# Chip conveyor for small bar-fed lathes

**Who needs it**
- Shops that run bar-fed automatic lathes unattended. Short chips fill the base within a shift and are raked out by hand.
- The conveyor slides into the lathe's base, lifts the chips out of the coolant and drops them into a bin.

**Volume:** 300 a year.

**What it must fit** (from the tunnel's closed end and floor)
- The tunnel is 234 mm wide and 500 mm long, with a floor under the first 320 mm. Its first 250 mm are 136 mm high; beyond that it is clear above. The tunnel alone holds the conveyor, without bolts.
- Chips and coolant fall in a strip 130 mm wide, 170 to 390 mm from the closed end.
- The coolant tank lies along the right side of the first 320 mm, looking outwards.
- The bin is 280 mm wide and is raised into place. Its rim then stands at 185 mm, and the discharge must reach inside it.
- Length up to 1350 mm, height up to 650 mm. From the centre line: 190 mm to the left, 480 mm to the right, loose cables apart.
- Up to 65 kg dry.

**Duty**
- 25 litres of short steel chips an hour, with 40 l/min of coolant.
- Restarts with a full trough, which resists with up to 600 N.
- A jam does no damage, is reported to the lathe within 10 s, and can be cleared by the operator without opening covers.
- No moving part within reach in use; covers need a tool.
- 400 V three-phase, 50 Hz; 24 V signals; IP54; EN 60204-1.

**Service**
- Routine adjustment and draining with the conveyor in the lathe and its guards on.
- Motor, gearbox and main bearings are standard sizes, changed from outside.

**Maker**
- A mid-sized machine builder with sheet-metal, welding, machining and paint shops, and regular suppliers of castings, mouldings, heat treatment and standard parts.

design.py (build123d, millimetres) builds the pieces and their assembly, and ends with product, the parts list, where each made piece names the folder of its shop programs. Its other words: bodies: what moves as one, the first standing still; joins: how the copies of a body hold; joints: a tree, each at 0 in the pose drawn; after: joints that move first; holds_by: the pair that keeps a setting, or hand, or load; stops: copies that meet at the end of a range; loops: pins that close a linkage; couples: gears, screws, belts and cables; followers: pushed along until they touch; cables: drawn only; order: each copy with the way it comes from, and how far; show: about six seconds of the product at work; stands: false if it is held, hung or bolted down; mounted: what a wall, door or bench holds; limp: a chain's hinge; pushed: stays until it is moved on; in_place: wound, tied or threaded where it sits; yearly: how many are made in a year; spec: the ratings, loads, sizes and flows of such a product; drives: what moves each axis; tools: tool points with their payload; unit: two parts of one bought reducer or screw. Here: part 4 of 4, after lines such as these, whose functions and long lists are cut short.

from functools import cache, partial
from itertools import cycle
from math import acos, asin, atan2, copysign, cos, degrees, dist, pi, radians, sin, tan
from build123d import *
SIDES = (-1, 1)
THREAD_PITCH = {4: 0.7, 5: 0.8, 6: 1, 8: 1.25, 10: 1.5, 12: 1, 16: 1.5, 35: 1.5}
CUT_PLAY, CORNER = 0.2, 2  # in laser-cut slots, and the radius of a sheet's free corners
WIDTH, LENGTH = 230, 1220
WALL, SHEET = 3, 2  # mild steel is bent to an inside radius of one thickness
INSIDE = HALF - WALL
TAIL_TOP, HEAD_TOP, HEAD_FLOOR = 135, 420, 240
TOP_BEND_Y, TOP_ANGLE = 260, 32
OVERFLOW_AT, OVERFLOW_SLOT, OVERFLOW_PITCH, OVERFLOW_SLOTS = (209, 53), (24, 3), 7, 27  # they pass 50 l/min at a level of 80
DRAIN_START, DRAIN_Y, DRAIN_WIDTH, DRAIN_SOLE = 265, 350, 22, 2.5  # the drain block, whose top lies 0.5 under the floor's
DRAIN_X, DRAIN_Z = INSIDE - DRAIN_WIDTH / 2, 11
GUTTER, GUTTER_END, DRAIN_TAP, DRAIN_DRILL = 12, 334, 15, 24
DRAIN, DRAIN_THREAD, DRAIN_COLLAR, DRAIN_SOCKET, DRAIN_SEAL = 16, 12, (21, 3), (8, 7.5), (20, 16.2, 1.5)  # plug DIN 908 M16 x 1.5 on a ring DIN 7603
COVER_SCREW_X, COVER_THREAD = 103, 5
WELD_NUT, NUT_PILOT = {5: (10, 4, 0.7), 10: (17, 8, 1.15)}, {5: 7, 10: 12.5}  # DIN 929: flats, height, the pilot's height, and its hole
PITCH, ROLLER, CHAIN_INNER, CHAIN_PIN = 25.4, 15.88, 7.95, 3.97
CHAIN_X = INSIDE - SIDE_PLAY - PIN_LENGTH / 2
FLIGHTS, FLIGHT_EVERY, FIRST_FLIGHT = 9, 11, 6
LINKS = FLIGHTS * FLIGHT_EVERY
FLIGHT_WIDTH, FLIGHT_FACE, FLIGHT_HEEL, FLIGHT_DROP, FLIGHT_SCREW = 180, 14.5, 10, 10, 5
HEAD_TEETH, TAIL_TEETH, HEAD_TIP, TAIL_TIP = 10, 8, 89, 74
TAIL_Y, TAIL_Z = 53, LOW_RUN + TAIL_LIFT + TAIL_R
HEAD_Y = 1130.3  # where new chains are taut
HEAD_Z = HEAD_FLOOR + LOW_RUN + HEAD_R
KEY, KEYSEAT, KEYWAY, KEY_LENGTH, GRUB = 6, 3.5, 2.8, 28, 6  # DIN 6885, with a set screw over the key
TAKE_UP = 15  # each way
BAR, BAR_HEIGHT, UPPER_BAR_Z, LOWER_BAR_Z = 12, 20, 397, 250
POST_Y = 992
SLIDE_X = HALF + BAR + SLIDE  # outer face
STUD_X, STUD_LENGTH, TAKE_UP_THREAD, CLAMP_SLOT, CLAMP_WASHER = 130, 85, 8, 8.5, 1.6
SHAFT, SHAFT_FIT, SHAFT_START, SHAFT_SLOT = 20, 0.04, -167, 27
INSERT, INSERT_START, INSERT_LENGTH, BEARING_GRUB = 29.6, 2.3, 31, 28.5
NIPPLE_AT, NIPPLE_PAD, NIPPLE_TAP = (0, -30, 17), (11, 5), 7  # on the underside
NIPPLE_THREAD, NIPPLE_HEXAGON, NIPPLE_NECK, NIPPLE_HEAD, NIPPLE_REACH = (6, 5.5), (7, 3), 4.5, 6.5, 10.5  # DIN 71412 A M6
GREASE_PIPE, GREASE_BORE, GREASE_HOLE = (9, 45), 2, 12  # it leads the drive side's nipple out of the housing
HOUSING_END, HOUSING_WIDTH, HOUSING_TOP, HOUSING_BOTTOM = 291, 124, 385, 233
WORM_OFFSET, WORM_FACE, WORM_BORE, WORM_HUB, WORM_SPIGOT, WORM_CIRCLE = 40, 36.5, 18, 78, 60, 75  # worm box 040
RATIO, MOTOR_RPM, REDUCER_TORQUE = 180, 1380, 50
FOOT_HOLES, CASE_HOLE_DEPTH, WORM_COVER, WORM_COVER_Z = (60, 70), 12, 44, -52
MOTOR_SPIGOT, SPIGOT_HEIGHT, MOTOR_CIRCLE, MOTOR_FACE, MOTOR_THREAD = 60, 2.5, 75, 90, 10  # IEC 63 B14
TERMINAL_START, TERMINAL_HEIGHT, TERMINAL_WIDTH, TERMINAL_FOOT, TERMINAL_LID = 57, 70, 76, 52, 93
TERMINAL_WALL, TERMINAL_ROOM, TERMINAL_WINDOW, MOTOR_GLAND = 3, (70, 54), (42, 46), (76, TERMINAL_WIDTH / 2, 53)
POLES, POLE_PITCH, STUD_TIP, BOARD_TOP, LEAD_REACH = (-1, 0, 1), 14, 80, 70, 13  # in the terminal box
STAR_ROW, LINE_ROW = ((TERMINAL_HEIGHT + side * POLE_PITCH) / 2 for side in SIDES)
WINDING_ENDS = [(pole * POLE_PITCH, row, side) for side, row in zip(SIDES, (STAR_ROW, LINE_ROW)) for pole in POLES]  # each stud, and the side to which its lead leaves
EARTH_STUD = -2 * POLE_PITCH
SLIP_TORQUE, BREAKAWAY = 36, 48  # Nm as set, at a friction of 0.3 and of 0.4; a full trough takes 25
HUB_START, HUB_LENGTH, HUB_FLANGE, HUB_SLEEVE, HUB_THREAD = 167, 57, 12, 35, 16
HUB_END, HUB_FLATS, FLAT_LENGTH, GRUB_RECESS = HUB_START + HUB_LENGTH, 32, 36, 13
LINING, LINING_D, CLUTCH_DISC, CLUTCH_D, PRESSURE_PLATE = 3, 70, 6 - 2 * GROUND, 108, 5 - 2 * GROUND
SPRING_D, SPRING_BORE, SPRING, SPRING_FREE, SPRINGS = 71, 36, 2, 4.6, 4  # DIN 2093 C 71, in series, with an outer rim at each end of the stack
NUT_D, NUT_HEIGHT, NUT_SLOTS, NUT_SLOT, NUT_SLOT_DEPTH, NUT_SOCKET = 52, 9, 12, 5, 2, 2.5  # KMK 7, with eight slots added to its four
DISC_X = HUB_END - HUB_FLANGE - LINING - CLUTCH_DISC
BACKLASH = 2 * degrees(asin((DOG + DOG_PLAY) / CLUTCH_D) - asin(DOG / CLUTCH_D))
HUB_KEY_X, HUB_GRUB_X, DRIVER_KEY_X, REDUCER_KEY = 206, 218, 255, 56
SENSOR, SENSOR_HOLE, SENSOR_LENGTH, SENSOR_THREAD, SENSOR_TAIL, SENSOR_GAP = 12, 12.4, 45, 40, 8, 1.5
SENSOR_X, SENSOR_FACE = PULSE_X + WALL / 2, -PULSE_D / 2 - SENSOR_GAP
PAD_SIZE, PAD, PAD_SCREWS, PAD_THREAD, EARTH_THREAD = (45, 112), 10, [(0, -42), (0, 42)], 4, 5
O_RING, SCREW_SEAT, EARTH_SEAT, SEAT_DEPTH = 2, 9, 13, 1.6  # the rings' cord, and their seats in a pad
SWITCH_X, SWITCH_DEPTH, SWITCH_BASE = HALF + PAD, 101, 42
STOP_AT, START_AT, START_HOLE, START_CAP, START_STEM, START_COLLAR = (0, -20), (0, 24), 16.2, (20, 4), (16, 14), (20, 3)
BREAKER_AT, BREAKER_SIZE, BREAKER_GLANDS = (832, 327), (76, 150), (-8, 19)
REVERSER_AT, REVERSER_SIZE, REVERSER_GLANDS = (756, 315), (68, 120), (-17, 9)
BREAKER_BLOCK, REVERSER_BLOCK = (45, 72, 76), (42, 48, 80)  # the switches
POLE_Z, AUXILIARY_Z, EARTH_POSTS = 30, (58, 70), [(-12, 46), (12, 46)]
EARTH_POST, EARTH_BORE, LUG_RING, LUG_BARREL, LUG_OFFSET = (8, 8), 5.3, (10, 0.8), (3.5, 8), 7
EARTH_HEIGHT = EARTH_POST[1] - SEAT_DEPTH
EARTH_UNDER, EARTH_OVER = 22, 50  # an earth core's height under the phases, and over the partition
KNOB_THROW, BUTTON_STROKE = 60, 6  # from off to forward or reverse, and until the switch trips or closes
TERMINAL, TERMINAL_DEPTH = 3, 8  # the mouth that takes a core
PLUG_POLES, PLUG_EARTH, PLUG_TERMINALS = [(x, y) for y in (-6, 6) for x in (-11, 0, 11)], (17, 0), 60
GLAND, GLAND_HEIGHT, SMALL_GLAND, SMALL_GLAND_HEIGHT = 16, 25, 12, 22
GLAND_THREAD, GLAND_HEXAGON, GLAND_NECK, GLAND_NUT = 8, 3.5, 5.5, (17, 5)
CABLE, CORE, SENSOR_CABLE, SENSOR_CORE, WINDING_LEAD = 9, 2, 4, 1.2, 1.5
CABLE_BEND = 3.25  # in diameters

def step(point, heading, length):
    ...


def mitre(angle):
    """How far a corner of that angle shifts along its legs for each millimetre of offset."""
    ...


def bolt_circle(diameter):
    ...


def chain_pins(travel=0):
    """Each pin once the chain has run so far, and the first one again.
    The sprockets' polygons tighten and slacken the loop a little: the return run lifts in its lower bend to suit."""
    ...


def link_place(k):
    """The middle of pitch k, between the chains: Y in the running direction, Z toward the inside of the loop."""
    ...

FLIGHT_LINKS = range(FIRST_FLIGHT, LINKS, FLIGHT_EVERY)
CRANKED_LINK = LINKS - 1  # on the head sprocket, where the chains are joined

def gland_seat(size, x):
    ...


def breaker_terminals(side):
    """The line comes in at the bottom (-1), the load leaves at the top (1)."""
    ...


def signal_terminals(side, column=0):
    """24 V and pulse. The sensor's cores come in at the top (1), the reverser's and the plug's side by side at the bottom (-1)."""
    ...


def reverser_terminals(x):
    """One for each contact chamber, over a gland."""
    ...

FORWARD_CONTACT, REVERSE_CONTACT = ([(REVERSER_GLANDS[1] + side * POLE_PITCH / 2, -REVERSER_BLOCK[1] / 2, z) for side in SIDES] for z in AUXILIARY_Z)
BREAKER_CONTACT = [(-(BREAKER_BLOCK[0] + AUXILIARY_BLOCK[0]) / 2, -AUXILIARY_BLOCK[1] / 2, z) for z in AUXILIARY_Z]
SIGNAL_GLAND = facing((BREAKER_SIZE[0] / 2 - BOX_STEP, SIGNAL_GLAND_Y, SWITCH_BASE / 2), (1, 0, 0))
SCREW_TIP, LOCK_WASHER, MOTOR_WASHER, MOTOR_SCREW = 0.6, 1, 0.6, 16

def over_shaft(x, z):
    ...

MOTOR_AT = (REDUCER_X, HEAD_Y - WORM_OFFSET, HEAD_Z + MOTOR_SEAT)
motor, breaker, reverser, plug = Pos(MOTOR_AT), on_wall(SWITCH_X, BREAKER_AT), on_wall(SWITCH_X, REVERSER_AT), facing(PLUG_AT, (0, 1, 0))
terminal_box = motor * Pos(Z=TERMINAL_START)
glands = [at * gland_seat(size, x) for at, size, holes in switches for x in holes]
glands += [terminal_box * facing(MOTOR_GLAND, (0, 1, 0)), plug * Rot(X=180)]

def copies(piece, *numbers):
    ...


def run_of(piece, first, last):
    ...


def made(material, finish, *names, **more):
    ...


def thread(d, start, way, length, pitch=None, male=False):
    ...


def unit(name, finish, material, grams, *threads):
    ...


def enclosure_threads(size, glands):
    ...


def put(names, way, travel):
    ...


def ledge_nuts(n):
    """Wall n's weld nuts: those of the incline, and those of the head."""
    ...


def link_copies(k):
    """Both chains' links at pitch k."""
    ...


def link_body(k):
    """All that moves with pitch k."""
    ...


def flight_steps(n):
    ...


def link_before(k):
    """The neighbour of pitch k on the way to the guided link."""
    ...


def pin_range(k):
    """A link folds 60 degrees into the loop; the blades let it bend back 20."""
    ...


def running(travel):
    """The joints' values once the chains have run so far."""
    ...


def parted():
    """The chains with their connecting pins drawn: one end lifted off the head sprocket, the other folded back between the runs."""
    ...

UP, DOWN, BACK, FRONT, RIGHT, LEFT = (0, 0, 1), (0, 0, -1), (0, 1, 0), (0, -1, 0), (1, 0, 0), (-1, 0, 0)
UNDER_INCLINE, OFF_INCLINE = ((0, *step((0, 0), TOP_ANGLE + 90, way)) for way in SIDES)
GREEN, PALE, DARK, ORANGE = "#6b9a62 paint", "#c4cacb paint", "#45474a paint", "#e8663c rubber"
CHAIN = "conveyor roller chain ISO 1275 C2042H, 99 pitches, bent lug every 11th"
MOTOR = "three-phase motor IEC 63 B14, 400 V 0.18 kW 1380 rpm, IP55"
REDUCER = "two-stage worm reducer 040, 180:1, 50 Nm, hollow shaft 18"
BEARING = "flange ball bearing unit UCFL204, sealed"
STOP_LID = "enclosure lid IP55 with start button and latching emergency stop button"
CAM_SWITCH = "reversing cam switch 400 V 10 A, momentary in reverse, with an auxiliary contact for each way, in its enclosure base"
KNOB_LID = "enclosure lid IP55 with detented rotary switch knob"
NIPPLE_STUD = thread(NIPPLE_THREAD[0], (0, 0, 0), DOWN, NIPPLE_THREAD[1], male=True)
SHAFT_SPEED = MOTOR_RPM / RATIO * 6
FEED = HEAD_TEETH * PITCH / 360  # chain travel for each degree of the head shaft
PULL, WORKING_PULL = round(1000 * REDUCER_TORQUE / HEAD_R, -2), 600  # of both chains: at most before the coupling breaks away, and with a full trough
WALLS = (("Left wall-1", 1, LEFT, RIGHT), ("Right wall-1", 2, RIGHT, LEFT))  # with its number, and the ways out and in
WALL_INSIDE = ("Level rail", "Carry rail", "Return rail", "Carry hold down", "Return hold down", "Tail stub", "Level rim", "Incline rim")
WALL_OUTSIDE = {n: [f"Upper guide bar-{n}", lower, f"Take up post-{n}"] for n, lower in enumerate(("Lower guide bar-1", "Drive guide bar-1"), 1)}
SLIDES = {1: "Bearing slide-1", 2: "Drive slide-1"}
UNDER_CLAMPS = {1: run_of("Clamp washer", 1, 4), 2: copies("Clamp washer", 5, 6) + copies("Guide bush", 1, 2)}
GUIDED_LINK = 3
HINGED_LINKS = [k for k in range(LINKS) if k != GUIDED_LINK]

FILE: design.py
SETTING_NUTS = {3: (-1, BACK), 4: (1, BACK), 5: (-1, FRONT), 6: (1, FRONT)}  # at the take-up posts: side, and the way it backs off
NUT_RUN = TAKE_UP / THREAD_PITCH[TAKE_UP_THREAD] * 360
ACROSS = ("Floor-1", "Tail wall-1", "End wall-1", "Cross tie-1", "Knee bridge-1")
LIP_NUTS, UNDERSIDE_NUTS, APRON_NUTS = copies("Cover nut", 15, 16), copies("Cover nut", 17, 18), run_of("Cover nut", 19, 21)
WELD_NUTS = {**{wall: sum(ledge_nuts(n), []) for wall, n, _, _ in WALLS}, **{SLIDES[n]: copies("Bearing nut", 2 * n - 1, 2 * n) for n in (1, 2)},
             "Drive housing-1": LIP_NUTS + UNDERSIDE_NUTS, "End wall-1": APRON_NUTS}
MOTOR_PARTS = ["Motor case-1", "Motor shield-1", "Motor cowl-1", "Terminal box-1", "Terminal lid-1"]
LINK_OUT, SUPPLY_IN, MOTOR_OUT, LINK_IN, MOTOR_IN, SUPPLY_OUT = glands
PHASES, EARTH = ("#7a4a2a plastic", "black plastic", "#8a8d90 plastic"), "#9db82e plastic"
SIGNALS = ("white plastic", "#c0281e plastic", "#2f5fb3 plastic")  # switched on, 24 V, pulse


def leaving(body, gland, height=GLAND_HEIGHT):
    """A sheath from the inner end of a gland to its mouth."""
    return [[body, (gland * Pos(Z=z)).position, gland.z_axis.direction] for z in (-GLAND_THREAD, height)]


def backward(run):
    return [[body, at, -Vector(way)] for body, at, way in run[::-1]]


def entering(*gland):
    return backward(leaving(*gland))


def laid(body, place, *corners, d=CORE):
    """Straights and round bends through corners that are given in a box's own frame."""
    points = [Plane(place).from_local_coords(at) for at in corners]
    ways = [(b - a).normalized() for a, b in zip(points, points[1:])]
    run = [[body, points[0], ways[0]]]
    for corner, before, after in zip(points[1:], ways, ways[1:]):
        angle = before.get_angle(after)
        leg = CABLE_BEND * d * mitre(angle)
        if angle > 1:
            crown = corner + (after - before).normalized() * leg * mitre(angle / 2)
            run += [[body, corner - before * leg, before], [body, crown, (before + after).normalized()], [body, corner + after * leg, after]]
    return [*run, [body, points[-1], ways[-1]]]


def cable(finish, run, cores, starts, ends, d=CABLE, core=CORE):
    """A sheath from gland to gland, and in it each core from terminal to terminal."""
    yield {"d": d, "finish": finish, "through": run}
    for colour, start, end in zip(cores, starts, ends):
        yield {"d": core, "finish": colour, "through": [*backward(start), *run[1:-1], *end]}


def stripped(size, gland, across, up):
    """A core's first straight out of the sheath in an enclosure; across and up are its place in the cable, in cores."""
    return [gland_seat(size, gland).position + (across * CORE, GLAND_THREAD + run, up * CORE) for run in (0, 3 * CORE)]


def into(terminal, lead=4):
    """A core's last straight, to the floor of a terminal."""
    x, y, z = terminal
    return [(x, y + copysign(1, y) * run, z) for run in (lead, -TERMINAL_DEPTH)]


def to_earth(block, side, height):
    """Along one side of a switch, and down into the lug on that side's earth post."""
    (x, y), post = round_corner(block), EARTH_POSTS[side > 0]
    return [(side * x, -y, height), (side * x, y, height), *((post[0], post[1] + LUG_OFFSET, z) for z in (height, EARTH_HEIGHT + LUG_RING[1]))]


in_breaker, in_reverser, in_terminal_box = partial(laid, "trough", breaker), partial(laid, "trough", reverser), partial(laid, "slides", terminal_box)


def plug_ends():
    for x, y in (*PLUG_POLES, PLUG_EARTH):
        yield laid("trough", plug, *((x / 5, y / 4, z) for z in (GLAND_THREAD, 26)), *((x, y, PLUG_TERMINALS + side * TERMINAL_DEPTH) for side in SIDES))


def round_corner(block):
    """Where the cores pass a switch's corner."""
    return block[0] / 2 + 5, block[1] / 2


def line_ends():
    """The supply's cores in the breaker: the phases go straight into the bottom of the switch."""
    start, (_, y) = partial(stripped, BREAKER_SIZE, BREAKER_GLANDS[1]), round_corner(BREAKER_BLOCK)
    for pole, terminal in zip(POLES, breaker_terminals(-1)):
        yield in_breaker(*start(pole, 1), *into(terminal))
    yield in_breaker(*start(-1, -1), *into(BREAKER_CONTACT[0], 6))
    for across, terminal in enumerate(signal_terminals(-1, 1)):
        yield in_breaker(*start(across, -1), *into(terminal, y + terminal[1]))
    yield in_breaker(*start(1.7, 0.2), *to_earth(BREAKER_BLOCK, 1, EARTH_OVER))


def load_ends():
    """The link's cores in the breaker: the phases go up beside the switch and into its top."""
    start, (x, y) = partial(stripped, BREAKER_SIZE, BREAKER_GLANDS[0]), round_corner(BREAKER_BLOCK)
    for pole, terminal in zip(POLES, breaker_terminals(1)):
        z, (over, end) = POLE_Z + 3 * CORE * (1 + pole), into(terminal, 9)
        yield in_breaker(*start(pole, 1), (-x, -y, z), (-x, over[1], z), over, end)
    feed = signal_terminals(-1)[0]
    yield in_breaker(*start(1, 0), *into(BREAKER_CONTACT[1], 6))
    yield in_breaker(*start(1, -1), *into(feed, y + 2 * CORE + feed[1]))
    yield in_breaker(*start(-1, 0), *to_earth(BREAKER_BLOCK, -1, EARTH_UNDER))


def reverser_ends(side):
    """Of the cable to the motor (-1), or from the breaker (1), which also serves the auxiliary contacts."""
    gland = REVERSER_GLANDS[side > 0]
    start = partial(stripped, REVERSER_SIZE, gland)
    for pole, terminal in zip(POLES, reverser_terminals(gland)):
        yield in_reverser(*start(0, pole), *into(terminal))
    for across, terminal in zip(SIDES, FORWARD_CONTACT * (side > 0)):
        yield in_reverser(*start(across, 1), *into(terminal, 6))
    yield in_reverser(*start(side, 0), *to_earth(REVERSER_BLOCK, side, EARTH_UNDER))


def motor_ends():
    """Along the top of the terminal board, and down to U1, V1, W1 and the earth stud."""
    x, y, z = MOTOR_GLAND
    for k, stud in enumerate((POLE_PITCH, 0, -POLE_PITCH, EARTH_STUD)):
        out, up = step((x, z), 90 * k - 135, 0.8 * CORE)
        yield in_terminal_box((out, y - GLAND_THREAD, up), (out, stud, up), (out, stud, LINE_ROW + CORE))


def winding_leads():
    for (y, z, side), phase in zip(WINDING_ENDS, cycle(PHASES[::-1])):
        x, hole = BOARD_TOP + WINDING_LEAD, z + side * LEAD_REACH
        yield {"d": WINDING_LEAD, "finish": phase, "through": in_terminal_box((x, y, z + 3.5 * side), (x, y, hole), (TERMINAL_FOOT - LEAD_REACH, y, hole), d=WINDING_LEAD)}


def sensor_ends():
    for side, terminal in zip(SIDES, signal_terminals(1)):
        x, y, z = SIGNAL_GLAND.position + (-GLAND_THREAD, 0, side * SENSOR_CORE / 2)
        yield in_breaker((x, y, z), (terminal[0], y, z), *into(terminal), d=SENSOR_CORE)


def hanging(gland):
    """Out of a gland, and down to the foot of the loop between the enclosures."""
    x, y, z = gland.position
    return [(x, y, z + GLAND_THREAD), (x, y, LINK_OUT.position.Z - GLAND_HEIGHT - 4 * CABLE)]


SUPPLY_RUN = [*leaving("trough", SUPPLY_OUT), ["trough", (528, 664, 5), (-0.1, -1, 0)], ["trough", (443, 486, 5), (-0.6, -0.8, 0)], ["trough", (247, 425, 5), (-0.8, 0.6, 0)],
              ["trough", (160, 600, 5), BACK], ["trough", (146, 760, 20), (0, 1, 0.4)], *entering("trough", SUPPLY_IN)]
LINK_RUN = laid("trough", Location(), *hanging(LINK_OUT), *hanging(LINK_IN)[::-1], d=CABLE)
MOTOR_RUN = [*leaving("trough", MOTOR_OUT), ["trough", (236, 780, 138), (0.9, 0.45, 0)], ["trough", (381, 873, 273), (0.55, 0.45, 0.7)], ["trough", (487, 997, 461), (0.35, 0.7, 0.6)],
             ["slides", (541, 1130, 519), (0.15, 0.9, 0.4)], ["slides", (500, 1222, 524), (-0.9, 0.3, -0.35)], *entering("slides", MOTOR_IN)]
SENSOR_RUN = [["slides", over_shaft(SENSOR_X, SENSOR_FACE - SENSOR_LENGTH).position, DOWN], ["slides", (185, 1065, 150), FRONT], ["trough", (165, 975, 260), (-0.15, -0.25, 0.95)],
              *entering("trough", breaker * SIGNAL_GLAND, SMALL_GLAND_HEIGHT)]

product = {
    "name": "Scraper chip conveyor for a bar lathe",
    "yearly": 300,

    "pieces": {
        **made("mild steel S235", GREEN, "Left wall", "Right wall", "Tail wall", "End wall", "Cross tie", "Knee bridge", "Level rim", "Incline rim", "Rim gusset", "Tail deck",
               "Upper guide bar", "Lower guide bar", "Drive guide bar", "Take up post", "Switch pad", "Incline cover", "Entry hood", "Head cover",
               "Bearing slide", "Drive slide", "Drive housing", "Reducer plate", "Coupling guard", "Guard strip"),
        **made("mild steel S235", GREEN, "Slide lug", threads=[thread(TAKE_UP_THREAD, (0, 0, 0), UP, BAR)]),
        **made("mild steel S235", DARK, "Chute", "Apron"),
        **made("structural steel S355", DARK, "Floor", "Level rail", "Carry rail", "Return rail", "Carry hold down", "Return hold down"),
        **made("structural steel S355", DARK, "Drain block", threads=[thread(DRAIN, (0, DRAIN_Y, DRAIN_Z), FRONT, DRAIN_TAP)]),
        **made("structural steel S355", GREEN, "Tail stub"),
        **made("free-cutting steel 11SMnPb30", "zinc steel", "Guide bush"),
        **made("felt", "felt", "Slot seal"),
        **made("stainless steel 304", "stainless steel", "Tail deflector"),
        **made("steel C45", "blackened steel", "Flight", "Scraper blade", "Head sprocket", "Tail sprocket", "Clutch driver", "Clutch disc", "Pressure plate", "Pulse disc"),
        **made("acetal (POM)", "black plastic", "Coupling cross"),
        **made("steel C45", "blackened steel", "Clutch hub", threads=[thread(HUB_SLEEVE, (0, 0, 0), UP, HUB_THREAD, male=True), thread(GRUB, (0, SHAFT / 2, HUB_GRUB_X - HUB_START), BACK, (LINING_D - SHAFT) / 2 - GRUB_RECESS)]),
        **made("steel C45", "steel", "Head shaft", "Stub shaft"),
        **{name: unit(CHAIN, "blackened steel", "steel C45", grams) for name, grams in (("Roller link", 34), ("Pin link", 16), ("Roller lug link", 39), ("Pin lug link", 20), ("Cranked link", 23), ("Connecting pin", 2))},
        "Motor case": unit(MOTOR, "#6d7278 paint", "aluminium A380", 2600),
        "Motor shield": unit(MOTOR, PALE, "aluminium A380", 350, *[thread(5, (*at, 0), UP, MOTOR_THREAD) for at in bolt_circle(MOTOR_CIRCLE)]),
        "Motor cowl": unit(MOTOR, PALE, "steel DC01", 200),
        "Terminal box": unit(MOTOR, PALE, "aluminium A380", 190, thread(GLAND, MOTOR_GLAND, FRONT, TERMINAL_WALL)),
        "Terminal lid": unit(MOTOR, PALE, "aluminium A380", 60),
        "Motor shaft": unit(MOTOR, "steel", "steel C45", 900),
        "Reducer case": unit(REDUCER, PALE, "aluminium A380", 2400, *[thread(6, (s * WORM_FACE, *at), (-s, 0, 0), CASE_HOLE_DEPTH) for s in SIDES for at in bolt_circle(WORM_CIRCLE)]),
        "Reducer output": unit(REDUCER, "bronze", "bronze CuSn12", 600),
        "Reducer input": unit(REDUCER, "steel", "case-hardening steel 16MnCr5", 400),
        "Shaft cap": unit("protective cap for a size 040 hollow shaft", "black plastic", "PA6", 18),
        "Bearing housing": unit(BEARING, "#3c4660 paint", "cast iron", 380, thread(NIPPLE_THREAD[0], NIPPLE_AT, BACK, NIPPLE_TAP)),
        "Grease nipple": unit("grease nipple DIN 71412 A M6", "zinc steel", "free-cutting steel 11SMnPb30", 3, NIPPLE_STUD),
        "Grease extension": unit("grease nipple extension M6, 45 long", "zinc steel", "free-cutting steel 11SMnPb30", 23, NIPPLE_STUD, thread(NIPPLE_THREAD[0], (0, 0, GREASE_PIPE[1]), DOWN, NIPPLE_TAP)),
        "Bearing insert": unit(BEARING, "steel", "bearing steel 100Cr6", 90, thread(GRUB, (0, SHAFT / 2, BEARING_GRUB), BACK, (INSERT - SHAFT) / 2)),
        "Bearing cap": unit("closed end cap for a flange bearing unit UCFL204", "black plastic", "PA6", 6),
        "Tail bush": unit("oil-filled sintered bronze plain bush 16x22x15", "bronze", "sintered bronze", 18),
        "Tail sleeve": unit("hardened and ground inner ring IR 12x16x22", "steel", "bearing steel 100Cr6", 15),
        "Tail seal": unit("radial shaft lip seal G 16x22x3", "black rubber", "rubber NBR", 1),
        "Thrust washer": unit("hardened thrust washer AS 12x26x1", "steel", "spring steel", 3),
        "Tail washer": unit("large washer M6, 6.4x30x3, stainless", "stainless steel", "stainless steel 304", 16),
        "Clutch bush": unit("dry-running graphited bronze bush 36x40x10", "bronze", "bronze CuSn12", 20),
        "Friction lining": unit("friction lining 70x40.3x3", "#5a4632 plastic", "phenolic laminate", 15),
        "Disc spring": unit("disc spring DIN 2093 C 71, 71x36x2, 4.6 high when free", "blackened steel", "spring steel", 46),
        "Clutch nut": unit("slotted lock nut KMK 7 M35x1.5 with locking screw, eight slots milled in", "steel", "steel C45", 74, thread(HUB_SLEEVE, (0, 0, 0), UP, NUT_HEIGHT)),
        "Key": unit("parallel key DIN 6885 A 6x6x28", "steel", "steel C45", 8),
        "Reducer key": unit("parallel key DIN 6885 A 6x6x56", "steel", "steel C45", 15),
        "End washer": unit("washer ISO 7094 M6, 6.6x22x2", "zinc steel", "mild steel S235", 5),
        "Lock washer": unit("serrated safety washer M6, 6.4x10x1", "zinc steel", "spring steel", 0.4),
        **{name: unit("serrated safety washer M5, 5.3x9x0.6", "zinc steel", "spring steel", 0.2) for name in ("Motor washer", "Earth washer")},
        **{name: unit(f"weld nut DIN 929 M{d}", GREEN, "cold-heading steel C10C", grams, thread(d, (0, 0, -WELD_NUT[d][2]), UP, WELD_NUT[d][1]))  # welded bare, and coated with their pieces
           for name, d, grams in (("Cover nut", COVER_THREAD, 1.8), ("Bearing nut", 10, 9.6))},
        "Drain plug": unit("screw plug DIN 908 M16x1.5", "zinc steel", "free-cutting steel 11SMnPb30", 23, thread(DRAIN, (0, 0, 0), DOWN, DRAIN_THREAD, male=True)),
        "Drain seal": unit("copper sealing washer DIN 7603 A 16x20x1.5", "copper", "copper", 1.5),
        "Breaker base": unit("motor protection switch 400 V 0.63-1 A with auxiliary contact 1 NO, in its enclosure base", "black plastic", "PC V0", 490, *enclosure_threads(BREAKER_SIZE, BREAKER_GLANDS)),
        "Breaker lid": unit(STOP_LID, "#dfe3e6 plastic", "PC V0", 160),
        "Stop button": unit(STOP_LID, "#c0281e plastic", "PC V0", 28),
        "Start button": unit(STOP_LID, "black plastic", "PC V0", 8),
        "Reverser base": unit(CAM_SWITCH, "black plastic", "PC V0", 240, *enclosure_threads(REVERSER_SIZE, REVERSER_GLANDS)),
        "Reverser rotor": unit(CAM_SWITCH, "black plastic", "PC V0", 2),
        "Reverser lid": unit(KNOB_LID, "#dfe3e6 plastic", "PC V0", 130),
        "Reverser knob": unit(KNOB_LID, "black plastic", "PC V0", 14),
        "Plug": unit("industrial plug, 6 poles and earth, 400 V 16 A", "#8b9096 paint", "aluminium A380", 190, thread(GLAND, (0, 0, 0), UP, 10)),
        "Sensor": unit("inductive proximity sensor M12x1, 4 mm, two-wire, 24 V", "chrome", "brass C360", 25, thread(SENSOR, (0, 0, 0), DOWN, SENSOR_THREAD, male=True)),
        "Earth post": unit("brass spacer sleeve 5.3x8x8", "brass", "brass C360", 2),
        "Earth lug": unit("crimp ring terminal M5 for 0.5 to 1 mm2, angled", "zinc steel", "copper", 0.8),
        "Gland": {"bought": "GLAND M16", "finish": "#c9c8c0 plastic"},
        "Signal gland": {"bought": "GLAND M12", "finish": "#c9c8c0 plastic"},
        "Gland nut": unit("gland lock nut M12x1.5", "#c9c8c0 plastic", "PA6", 0.8, thread(SMALL_GLAND, (0, 0, 0), UP, GLAND_NUT[1], THREAD_PITCH[GLAND])),
        **{name: {"bought": f"ORING {bore}x{O_RING}", "material": "rubber NBR"} for name, bore in (("Screw seal", PAD_THREAD), ("Earth seal", EARTH_POST[0]))},
        **{name: {"bought": size, "finish": "zinc steel"} for name, size in {
            "Cover screw": "ISO7380 M5x10", "Blade screw": "ISO7380 M5x12", "Flight screw": "ISO7380 M5x12", "Bearing bolt": "ISO4762 M10x25", "Earth screw": "ISO4762 M5x16"}.items()},
        **{name: {"bought": size} for name, size in {
            "Motor screw": "ISO4017 M5x16", "Reducer screw": "ISO4017 M6x20", "End screw": "ISO4017 M6x12", "Cap screw": "ISO4762 M6x12", "Clamp screw": "ISO4017 M8x16", "Clamp washer": "ISO7089 M8",
            "Take up nut": "ISO4032 M8", "Take up stud": f"ROD M8x{STUD_LENGTH}", "Lock nut": "ISO7040 M5",
            "Switch screw": "ISO4762 M4x12", "Pin clip": "DIN6799 3.2", "Sensor nut": "ISO4035 M12x1"}.items()},
        "Set screw": {"bought": "ISO4026 M6x6"},  # fitted with thread-locking compound
    },
    "bodies": {
        "trough": ["Floor-1"],
        "slides": [*SLIDES.values(), *copies("Slide lug", 1, 2), *copies("Take up stud", 1, 2), *copies("Take up nut", 1, 2), *copies("Bearing housing", 1, 2),
                   *run_of("Bearing bolt", 1, 4), *run_of("Bearing nut", 1, 4), "Drive housing-1", "Reducer plate-1", "Coupling guard-1", *run_of("Cover screw", 15, 18), *LIP_NUTS, *UNDERSIDE_NUTS,
                   "Guard strip-1", "Bearing cap-1",
                   "Reducer case-1", "Shaft cap-1", *run_of("Cap screw", 1, 4), *run_of("Reducer screw", 1, 4), *MOTOR_PARTS, *run_of("Motor screw", 1, 4), "Gland-5",
                   *run_of("Lock washer", 4, 7), *run_of("Motor washer", 1, 4), *copies("Slot seal", 1, 2), "Sensor-1", *copies("Sensor nut", 1, 2), "Grease extension-1", *copies("Grease nipple", 1, 2)],
        "shaft": ["Head shaft-1", *copies("Head sprocket", 1, 2), *copies("Bearing insert", 1, 2), *run_of("Key", 1, 3), *copies("Set screw", 1, 2, 3, 5, 6),
                  "Clutch hub-1", *copies("Friction lining", 1, 2), "Pressure plate-1", *run_of("Disc spring", 1, SPRINGS), "Pulse disc-1", "Clutch nut-1"],
        "disc": ["Clutch disc-1", "Clutch bush-1"],
        "driver": ["Stub shaft-1", "Reducer key-1", "Reducer output-1", "End washer-1", "Lock washer-3", "End screw-3", "Clutch driver-1", "Key-4", "Set screw-4", "Coupling cross-1"],
        "rotor": ["Motor shaft-1", "Reducer input-1"],
        **{f"tail wheel {n}": [f"Tail sprocket-{n}", f"Tail bush-{n}", *copies("Tail seal", 2 * n - 1, 2 * n)] for n in (1, 2)},
        **{f"nut {n}": [f"Take up nut-{n}"] for n in SETTING_NUTS},
        "button": ["Stop button-1"],
        "start button": ["Start button-1"],
        "knob": ["Reverser knob-1", "Reverser rotor-1"],
        **{f"link {k}": link_body(k) for k in range(LINKS)},
    },
    "joins": [
        *[[piece, "Drain block-1", "weld"] for piece in ("Floor-1", "Right wall-1")],  # from outside
        *[[wall, f"{piece}-{n}", "weld"] for wall, n, _, _ in WALLS for piece in WALL_INSIDE + ("Rim gusset",)],
        *[[wall, piece, "weld"] for wall, n, _, _ in WALLS for piece in WALL_OUTSIDE[n]],
        *[[wall, piece, "weld"] for wall, *_ in WALLS for piece in ACROSS],
        *[[f"{a}-{n}", f"{b}-{n}", "weld"] for n in (1, 2) for a, b in (("Level rim", "Incline rim"), ("Incline rim", "Rim gusset"))],
        *[[plate, f"Slide lug-{n}", "weld"] for n, plate in SLIDES.items()],
        *[[a, f"{b}-{n}", "weld"] for n in (1, 2) for a, b in (("Tail deck-1", "Level rim"), ("Right wall-1", "Switch pad"))],
        ["Floor-1", "Tail wall-1", "weld"], ["Tail wall-1", "Tail deck-1", "weld"], ["Incline cover-1", "Entry hood-1", "weld"],
        ["Tail deck-1", "Tail deflector-1", "weld"],  # spot welds
        *[[piece, nut, "weld"] for piece, nuts in WELD_NUTS.items() for nut in nuts],  # projection welds; all others are MIG
        ["Drive slide-1", "Drive housing-1", "weld"], ["Drive housing-1", "Reducer plate-1", "weld"],
        ["Chute-1", "Apron-1", "weld"],
        *[[piece, f"Tail sprocket-{n}", "press"] for n in (1, 2) for piece in (f"Tail bush-{n}", *copies("Tail seal", 2 * n - 1, 2 * n))],
        ["Clutch bush-1", "Clutch disc-1", "press"],
        ["Bearing cap-1", "Bearing housing-1", "press"],
        *[[f"Slot seal-{n}", plate, "glue"] for n, plate in SLIDES.items()],
    ],
    "joints": [
        {"name": "take-up", "type": "slide", "on": "trough", "moves": "slides", "at": [0, HEAD_Y, HEAD_Z], "axis": BACK, "range": [-TAKE_UP, TAKE_UP], "holds_by": ["Bearing slide-1", "Upper guide bar-1"],
         "after": {**{f"nut {n}": NUT_RUN for n in SETTING_NUTS}, **parted()}},
        *[{"name": f"nut {n}", "type": "screw", "on": "slides", "moves": f"nut {n}", "at": [s * STUD_X, POST_Y, HEAD_Z], "axis": way, "pitch": THREAD_PITCH[TAKE_UP_THREAD], "range": [0, NUT_RUN]} for n, (s, way) in SETTING_NUTS.items()],
        {"name": "head shaft", "type": "hinge", "on": "slides", "moves": "shaft", "at": [0, HEAD_Y, HEAD_Z], "axis": RIGHT},
        {"name": "slip", "type": "hinge", "on": "shaft", "moves": "disc", "at": [DISC_X, HEAD_Y, HEAD_Z], "axis": RIGHT, "holds_by": ["Friction lining-1", "Clutch disc-1"]},
        {"name": "backlash", "type": "hinge", "on": "disc", "moves": "driver", "at": [DISC_X, HEAD_Y, HEAD_Z], "axis": RIGHT, "range": [-BACKLASH, 0]},  # the driver runs in the reducer's bearings
        {"name": "motor", "type": "hinge", "on": "slides", "moves": "rotor", "at": MOTOR_AT, "axis": UP},
        *[{"name": f"tail wheel {n}", "type": "hinge", "on": "trough", "moves": f"tail wheel {n}", "at": [s * CHAIN_X, TAIL_Y, TAIL_Z], "axis": RIGHT} for n, s in enumerate(SIDES, 1)],
        {"name": "stop", "type": "slide", "on": "trough", "moves": "button", "at": (breaker * Pos(*STOP_AT, SWITCH_DEPTH)).position, "axis": LEFT, "range": [0, BUTTON_STROKE], "holds_by": ["Stop button-1", "Breaker lid-1"]},
        {"name": "start", "type": "slide", "on": "trough", "moves": "start button", "at": (breaker * Pos(*START_AT, SWITCH_DEPTH)).position, "axis": LEFT, "range": [0, BUTTON_STROKE], "holds_by": "hand"},
        # It latches in forward and off, and is held by hand in reverse
        {"name": "reverser", "type": "hinge", "on": "trough", "moves": "knob", "at": [SWITCH_X + SWITCH_DEPTH, *REVERSER_AT], "axis": RIGHT, "range": [-KNOB_THROW, KNOB_THROW], "holds_by": ["Reverser knob-1", "Reverser lid-1"]},
        {"name": "chains", "type": "slide", "on": "trough", "moves": f"link {GUIDED_LINK}", "at": [0, *chain_pins()[GUIDED_LINK]], "axis": FRONT, "range": [0, FLIGHT_EVERY * PITCH]},
        *[{"name": f"pin {k}", "type": "hinge", "on": f"link {link_before(k)}", "moves": f"link {k}", "at": [CHAIN_X, *chain_pins()[k + (k < GUIDED_LINK)]], "axis": RIGHT, "range": pin_range(k), "limp": True} for k in HINGED_LINKS],
    ],
    "loops": [{"between": [f"link {CRANKED_LINK}", "link 0"], "at": [CHAIN_X, *chain_pins()[0]], "axis": RIGHT}],  # at the connecting pins
    "stops": [{"joint": "take-up", "at": s * TAKE_UP, "between": ["Bearing slide-1", "Clamp screw-1"]} for s in SIDES]
             + [{"joint": joint, "at": at, "between": [button, "Breaker lid-1"]} for joint, button in (("stop", "Stop button-1"), ("start", "Start button-1")) for at in (0, BUTTON_STROKE)]
             + [{"joint": "backlash", "at": at, "between": ["Coupling cross-1", "Clutch disc-1"]} for at in (-BACKLASH, 0)],
    "couples": [
        {"follows": "motor", "drive": "head shaft", "ratio": RATIO, "between": ["Reducer input-1", "Reducer output-1"], "unit": True},  # while the coupling grips
        {"follows": "chains", "drive": "head shaft", "ratio": FEED, "between": ["Roller link-1", "Head sprocket-1"]},
    ],
    "followers": [{"joint": f"tail wheel {n}", "between": [f"Tail sprocket-{n}", *(link_copies(k)[n - 1] for k in range(32, 50, 2))], "pushed": True} for n in (1, 2)],
    "drives": [
        {"joint": "head shaft", "by": ["Motor case-1", "Motor shaft-1"], "rated": SLIP_TORQUE, "peak": BREAKAWAY, "speed": SHAFT_SPEED, "brake": False},  # what the coupling passes
    ],
    "tools": [{"on": "Scraper blade-7", "at": list((link_place(FLIGHT_LINKS[6]) * Pos(Y=FLIGHT_FACE + WALL)).position), "payload_kg": 5}],  # a full trough's chips, all at one blade
    # Power: 400 V three-phase and earth, 0.65 A, from the lathe's conveyor contactor on poles 1 to 3 of the plug, in 7 x 0.75 mm2 oil-proof cable.
    # Plug to motor protection switch (0.63 to 1 A; the stop button trips it, the start button closes it), in the same cable to the reversing switch, and in 4 x 1 mm2 to the motor, in star.
    # Signal: 24 V DC, 20 mA, from the lathe's control on pole 5, in cores insulated for 500 V like the phases (EN 60204-1, 13.1.3), to a terminal in the breaker.
    # It comes back on pole 4 through the reverser's forward or reverse contact and then the breaker's auxiliary contact, so only while the motor is switched on,
    # and on pole 6 through the two-wire sensor, as 46 pulses a minute either way.
    # Contactor closed, pole 4 live and no pulse for 5 s is a jam: the lathe opens its contactor until pole 4 has been dead. Off, stop and an overload trip leave it dead: standing, but no jam.
    # Earth: plug, two posts on each enclosure's pad (one for each core; they bond the trough), the stud in the terminal box. No brake. The covers have no interlock, as all need a tool; the safety switch that proves the bin is still missing.
    "cables": [
        *cable(ORANGE, SUPPLY_RUN, (*PHASES, *SIGNALS, EARTH), plug_ends(), line_ends()),
        *cable(ORANGE, LINK_RUN, (*PHASES, *SIGNALS[:2], EARTH), load_ends(), reverser_ends(1)),
        *cable(ORANGE, MOTOR_RUN, (*PHASES, EARTH), reverser_ends(-1), motor_ends()),
        *cable("black rubber", SENSOR_RUN, SIGNALS[1:], [backward(SENSOR_RUN[:1]) for _ in SIDES], sensor_ends(), SENSOR_CABLE, SENSOR_CORE),
        *winding_leads(),
    ],
    "order": [
        *[{"group": f"side {n}", "steps": [{"put": [wall]}, *[put(nuts, way, 20) for nuts, way in zip(ledge_nuts(n), (UNDER_INCLINE, DOWN))],
                                           *[put([f"{piece}-{n}"], inward, 80) for piece in WALL_INSIDE + ("Rim gusset",)],
                                           *[put([piece], outward, 30) for piece in WALL_OUTSIDE[n]]]}
          for wall, n, outward, inward in WALLS],
        {"group": "end wall", "steps": [{"put": ["End wall-1"]}, put(APRON_NUTS, FRONT, 20)]},
        {"put": ["Floor-1"]}, put(["Drain block-1"], RIGHT, 30), put(["Tail wall-1"], FRONT, 60),
        put(["@side 1"], LEFT, 80), put(["@end wall"], RIGHT, 250), put(["Cross tie-1", "Knee bridge-1"], RIGHT, 250), put(["@side 2"], RIGHT, 80),
        put(copies("Switch pad", 1, 2), RIGHT, 30),
        {"group": "deck", "steps": [{"put": ["Tail deck-1"]}, put(["Tail deflector-1"], UP, 30)]}, put(["@deck"], UP, 60),
        put(["Drain seal-1"], BACK, 20), put(["Drain plug-1"], BACK, 20),
        *[entry for _, n, outward, inward in WALLS for entry in (
            {"group": f"tail wheel {n}", "steps": [{"put": [f"Tail sprocket-{n}"]}, put([f"Tail bush-{n}"], inward, 30), put([f"Tail seal-{2 * n - 1}"], outward, 10),
                                                   put([f"Tail seal-{2 * n}"], inward, 10), put([f"Tail sleeve-{n}"], inward, 30)]},
            *[{"put": [piece], "path": [[run * inward[0], 0, 0], [0, 170, 0], [0, 0, 200]]}  # through the inlet
              for piece, run in ((f"Thrust washer-{n}", CHAIN_X), (f"@tail wheel {n}", CHAIN_X), (f"Tail washer-{n}", 80), (f"Lock washer-{n}", 80), (f"End screw-{n}", 80))])],
        {"group": "head shaft", "steps": [{"put": ["Head shaft-1"]}, put(copies("Key", 1, 2), UP, 20)]},
        *[{"put": [f"Head sprocket-{n}"], "path": [[60 * inward[0], 0, 0], [0, 0, 200]]} for _, n, _, inward in WALLS],
        put(["@head shaft"], RIGHT, 320),
        *[{"put": [f"Set screw-{n}"], "path": [[0, 0, 50], [40 * inward[0], 0, 0], [0, 0, 100]]} for _, n, _, inward in WALLS],
        {"group": "housing", "steps": [{"put": ["Drive housing-1"]}, {"put": LIP_NUTS, "path": [[0, -10, 0], [150, 0, 0]]}, {"put": UNDERSIDE_NUTS, "path": [[0, 0, 10], [0, 40, 0]]}]},
        *[entry for _, n, outward, inward in WALLS for entry in (
            {"group": f"slide {n}", "steps": [
                {"put": [SLIDES[n]]}, put([f"Slide lug-{n}"], FRONT, 20), *[put(["@housing"], outward, 30)] * (outward == RIGHT),
                put(WELD_NUTS[SLIDES[n]], inward, 20), *[put(["Reducer plate-1"], outward, 30)] * (outward == RIGHT),
                {"put": [f"Bearing housing-{n}", f"Bearing insert-{n}"], "path": [[45 * outward[0], 0, 0], [0, 180, 0]]},
                {"put": copies("Bearing bolt", 2 * n - 1, 2 * n), "path": [[60 * outward[0], 0, 0], [0, 180, 0]]},
                put([f"Slot seal-{n}"], inward, 20)]},
            put([f"@slide {n}"], outward, 120),
            put(UNDER_CLAMPS[n], outward, 20), put(run_of("Clamp screw", 4 * n - 3, 4 * n), outward, 30),
            put([f"Set screw-{n + 4}"], UP, 20), put(copies("Take up nut", n, n + 2), outward, 30), put([f"Take up stud-{n}"], FRONT, 60), put([f"Take up nut-{n + 4}"], FRONT, 45))],
        put(["Bearing cap-1"], LEFT, 30), put(["Grease extension-1"], DOWN, 60), put(copies("Grease nipple", 1, 2), DOWN, 20),
        {"group": "carrier", "steps": [{"put": [name for k in range(LINKS) for name in link_copies(k)]}, *[entry for n in range(1, FLIGHTS + 1) for entry in flight_steps(n)]]},
        {"put": ["@carrier"], "in_place": "threaded"},  # in at the discharge, round the tail and back
        *[{"put": [f"Connecting pin-{n}"], "path": [[60 * inward[0], 0, 0], [0, 0, 150]]} for _, n, _, inward in WALLS],
        *[{"put": [f"Pin clip-{n}"], "path": [[0, 0, 30], [60 * inward[0], 0, 0], [0, 0, 150]]} for _, n, _, inward in WALLS],
        put(["Key-3"], UP, 20),
        {"group": "clutch disc", "steps": [{"put": ["Clutch disc-1"]}, put(["Clutch bush-1"], RIGHT, 20)]},
        {"group": "clutch", "steps": [{"put": ["Clutch hub-1"]}, *[put([name], LEFT, 50) for name in ("Friction lining-1", "@clutch disc", "Friction lining-2", "Pressure plate-1", *run_of("Disc spring", 1, SPRINGS), "Pulse disc-1", "Clutch nut-1")]]},
        {"put": ["@clutch"], "path": [[HUB_LENGTH + 1, 0, 0], [0, 160, 0]]}, put(["Set screw-3"], UP, 30),
        {"group": "driver", "steps": [{"put": ["Clutch driver-1"]}, put(["Coupling cross-1"], LEFT, 20)]},
        {"put": ["@driver"], "path": [[8, 0, 0], [0, 160, 0]]},
        {"group": "reducer", "steps": [{"put": ["Stub shaft-1"]}, put(["Key-4", "Reducer key-1"], UP, 20), put(["Reducer case-1", "Reducer output-1", "Reducer input-1"], RIGHT, 100),
                                       *[put(names, RIGHT, 30) for names in (["End washer-1"], ["Lock washer-3"], ["End screw-3"], ["Shaft cap-1"], run_of("Cap screw", 1, 4))]]},
        put(["@reducer"], RIGHT, 80), put(run_of("Lock washer", 4, 7), LEFT, 10), put(run_of("Reducer screw", 1, 4), LEFT, 25), put(["Set screw-4"], UP, 20),
        put([*MOTOR_PARTS, "Motor shaft-1"], UP, 40), put(["Gland-5"], BACK, 20),
        *[entry for n, y in enumerate((120, 120, -120, -120), 1) for entry in (
            {"group": f"motor screw {n}", "steps": [{"put": [f"Motor screw-{n}"]}, put([f"Motor washer-{n}"], UP, 20)]},
            {"put": [f"@motor screw {n}"], "path": [[0, 0, MOTOR_WASHER - MOTOR_SCREW - CUT_PLAY], [0, y, 0]]})],
        {"group": "chute", "steps": [{"put": ["Apron-1"]}, put(["Chute-1"], FRONT, 20)]},
        {"put": ["@chute"], "path": [[0, 10, 0], [0, 0, -80]]}, put(run_of("Cover screw", 19, 21), BACK, 20),
        {"group": "incline cover", "steps": [{"put": ["Incline cover-1"]}, put(["Entry hood-1"], OFF_INCLINE, 30)]},
        put(["@incline cover"], OFF_INCLINE, 40), put(run_of("Cover screw", 1, 6), OFF_INCLINE, 20),
        put(["Head cover-1"], UP, 40), put(run_of("Cover screw", 7, 14), UP, 20),
        {"group": "sensor", "steps": [{"put": ["Sensor-1"]}, put(["Sensor nut-1"], UP, 30)]}, {"put": ["Sensor nut-2"], "path": [[0, 0, 5], [0, 90, 0]]}, put(["@sensor"], DOWN, 30),
        put(["Coupling guard-1"], BACK, 50), put(["Guard strip-1"], BACK, 50), put(copies("Cover screw", 15, 16), BACK, 20), put(copies("Cover screw", 17, 18), DOWN, 20),
        put([*run_of("Screw seal", 1, 4), *run_of("Earth seal", 1, 4)], RIGHT, 20),
        put(["Breaker base-1", "Reverser base-1", "Reverser rotor-1"], RIGHT, 30), put(run_of("Switch screw", 1, 4), RIGHT, 100), put(run_of("Gland", 1, 4), DOWN, 30),
        put(["Signal gland-1"], BACK, 30), {"put": ["Gland nut-1"], "path": [[0, -6, 0], [100, 0, 0]]},
        *[put(run_of(piece, 1, 4), RIGHT, 100) for piece in ("Earth post", "Earth lug", "Earth washer", "Earth screw")],
        put(["Breaker lid-1", "Stop button-1", "Start button-1"], RIGHT, 60), put(["Reverser lid-1", "Reverser knob-1"], RIGHT, 60), put(run_of("Switch screw", 5, 12), RIGHT, 80),
        put(["Plug-1"], UP, 50), put(["Gland-6"], FRONT, 20),
    ],
    "show": [{"move": running(PITCH * n / 6), "seconds": 0.1, "steady": True} for n in range(1, 6 * HEAD_TEETH + 1)],
    "stands": False,  # on its own it rocks onto its head
    "mounted": ["Floor-1"],  # not bolted: the inlet section lies in the tunnel of the lathe's base, which holds it from below and above
    "spec": {
        "size": [None, LENGTH, None],
        "grams": 52000,  # an estimate, without coolant or chips
        "volts": 400, "watts": 180, "ip": 55,  # the motor's output; the IP number is that of motor and enclosures
        "mates": [*[[SLIDES[n], "UCFL 204 frame", [SLIDE_X * outward[0], HEAD_Y, HEAD_Z], outward] for _, n, outward, _ in WALLS],
                  ["Reducer plate-1", "worm box 040 drive"], ["Motor shield-1", "IEC 63 B14 motor"],
                  ["Head shaft-1", "keyed shaft 20"], ["Head sprocket-1", "keyed hub 20"], ["Clutch hub-1", "keyed hub 20"], ["Stub shaft-1", "keyed shaft 18"], ["Clutch driver-1", "keyed hub 18"],
                  ["Drive housing-1", "sensor bracket M12", [SENSOR_X, HEAD_Y, HOUSING_BOTTOM], DOWN]],
        "work": [{"drive": "head shaft", "by": "motor", "out": "chains", "travel": HEAD_TEETH * PITCH, "newtons": WORKING_PULL, "rated": 1000 * SLIP_TORQUE}],
        "loads": [{"joint": "head shaft", "newton_metres": REDUCER_TORQUE}, {"on": "Head shaft-1", "newtons": PULL, "way": FRONT, "at": [CHAIN_X, HEAD_Y, HEAD_Z]},
                  *[{"on": f"Tail stub-{n}", "newtons": PULL, "way": BACK} for n in (1, 2)]],  # a jam, forward and in reverse
        "flows": [{"of": "water", "bar": 0, "in": [0, TOP_BEND_Y, TAIL_TOP - 10], "out": [INSIDE + WALL / 2, *OVERFLOW_AT], "bore": 2}],  # coolant emulsion with a rust inhibitor
    },
}
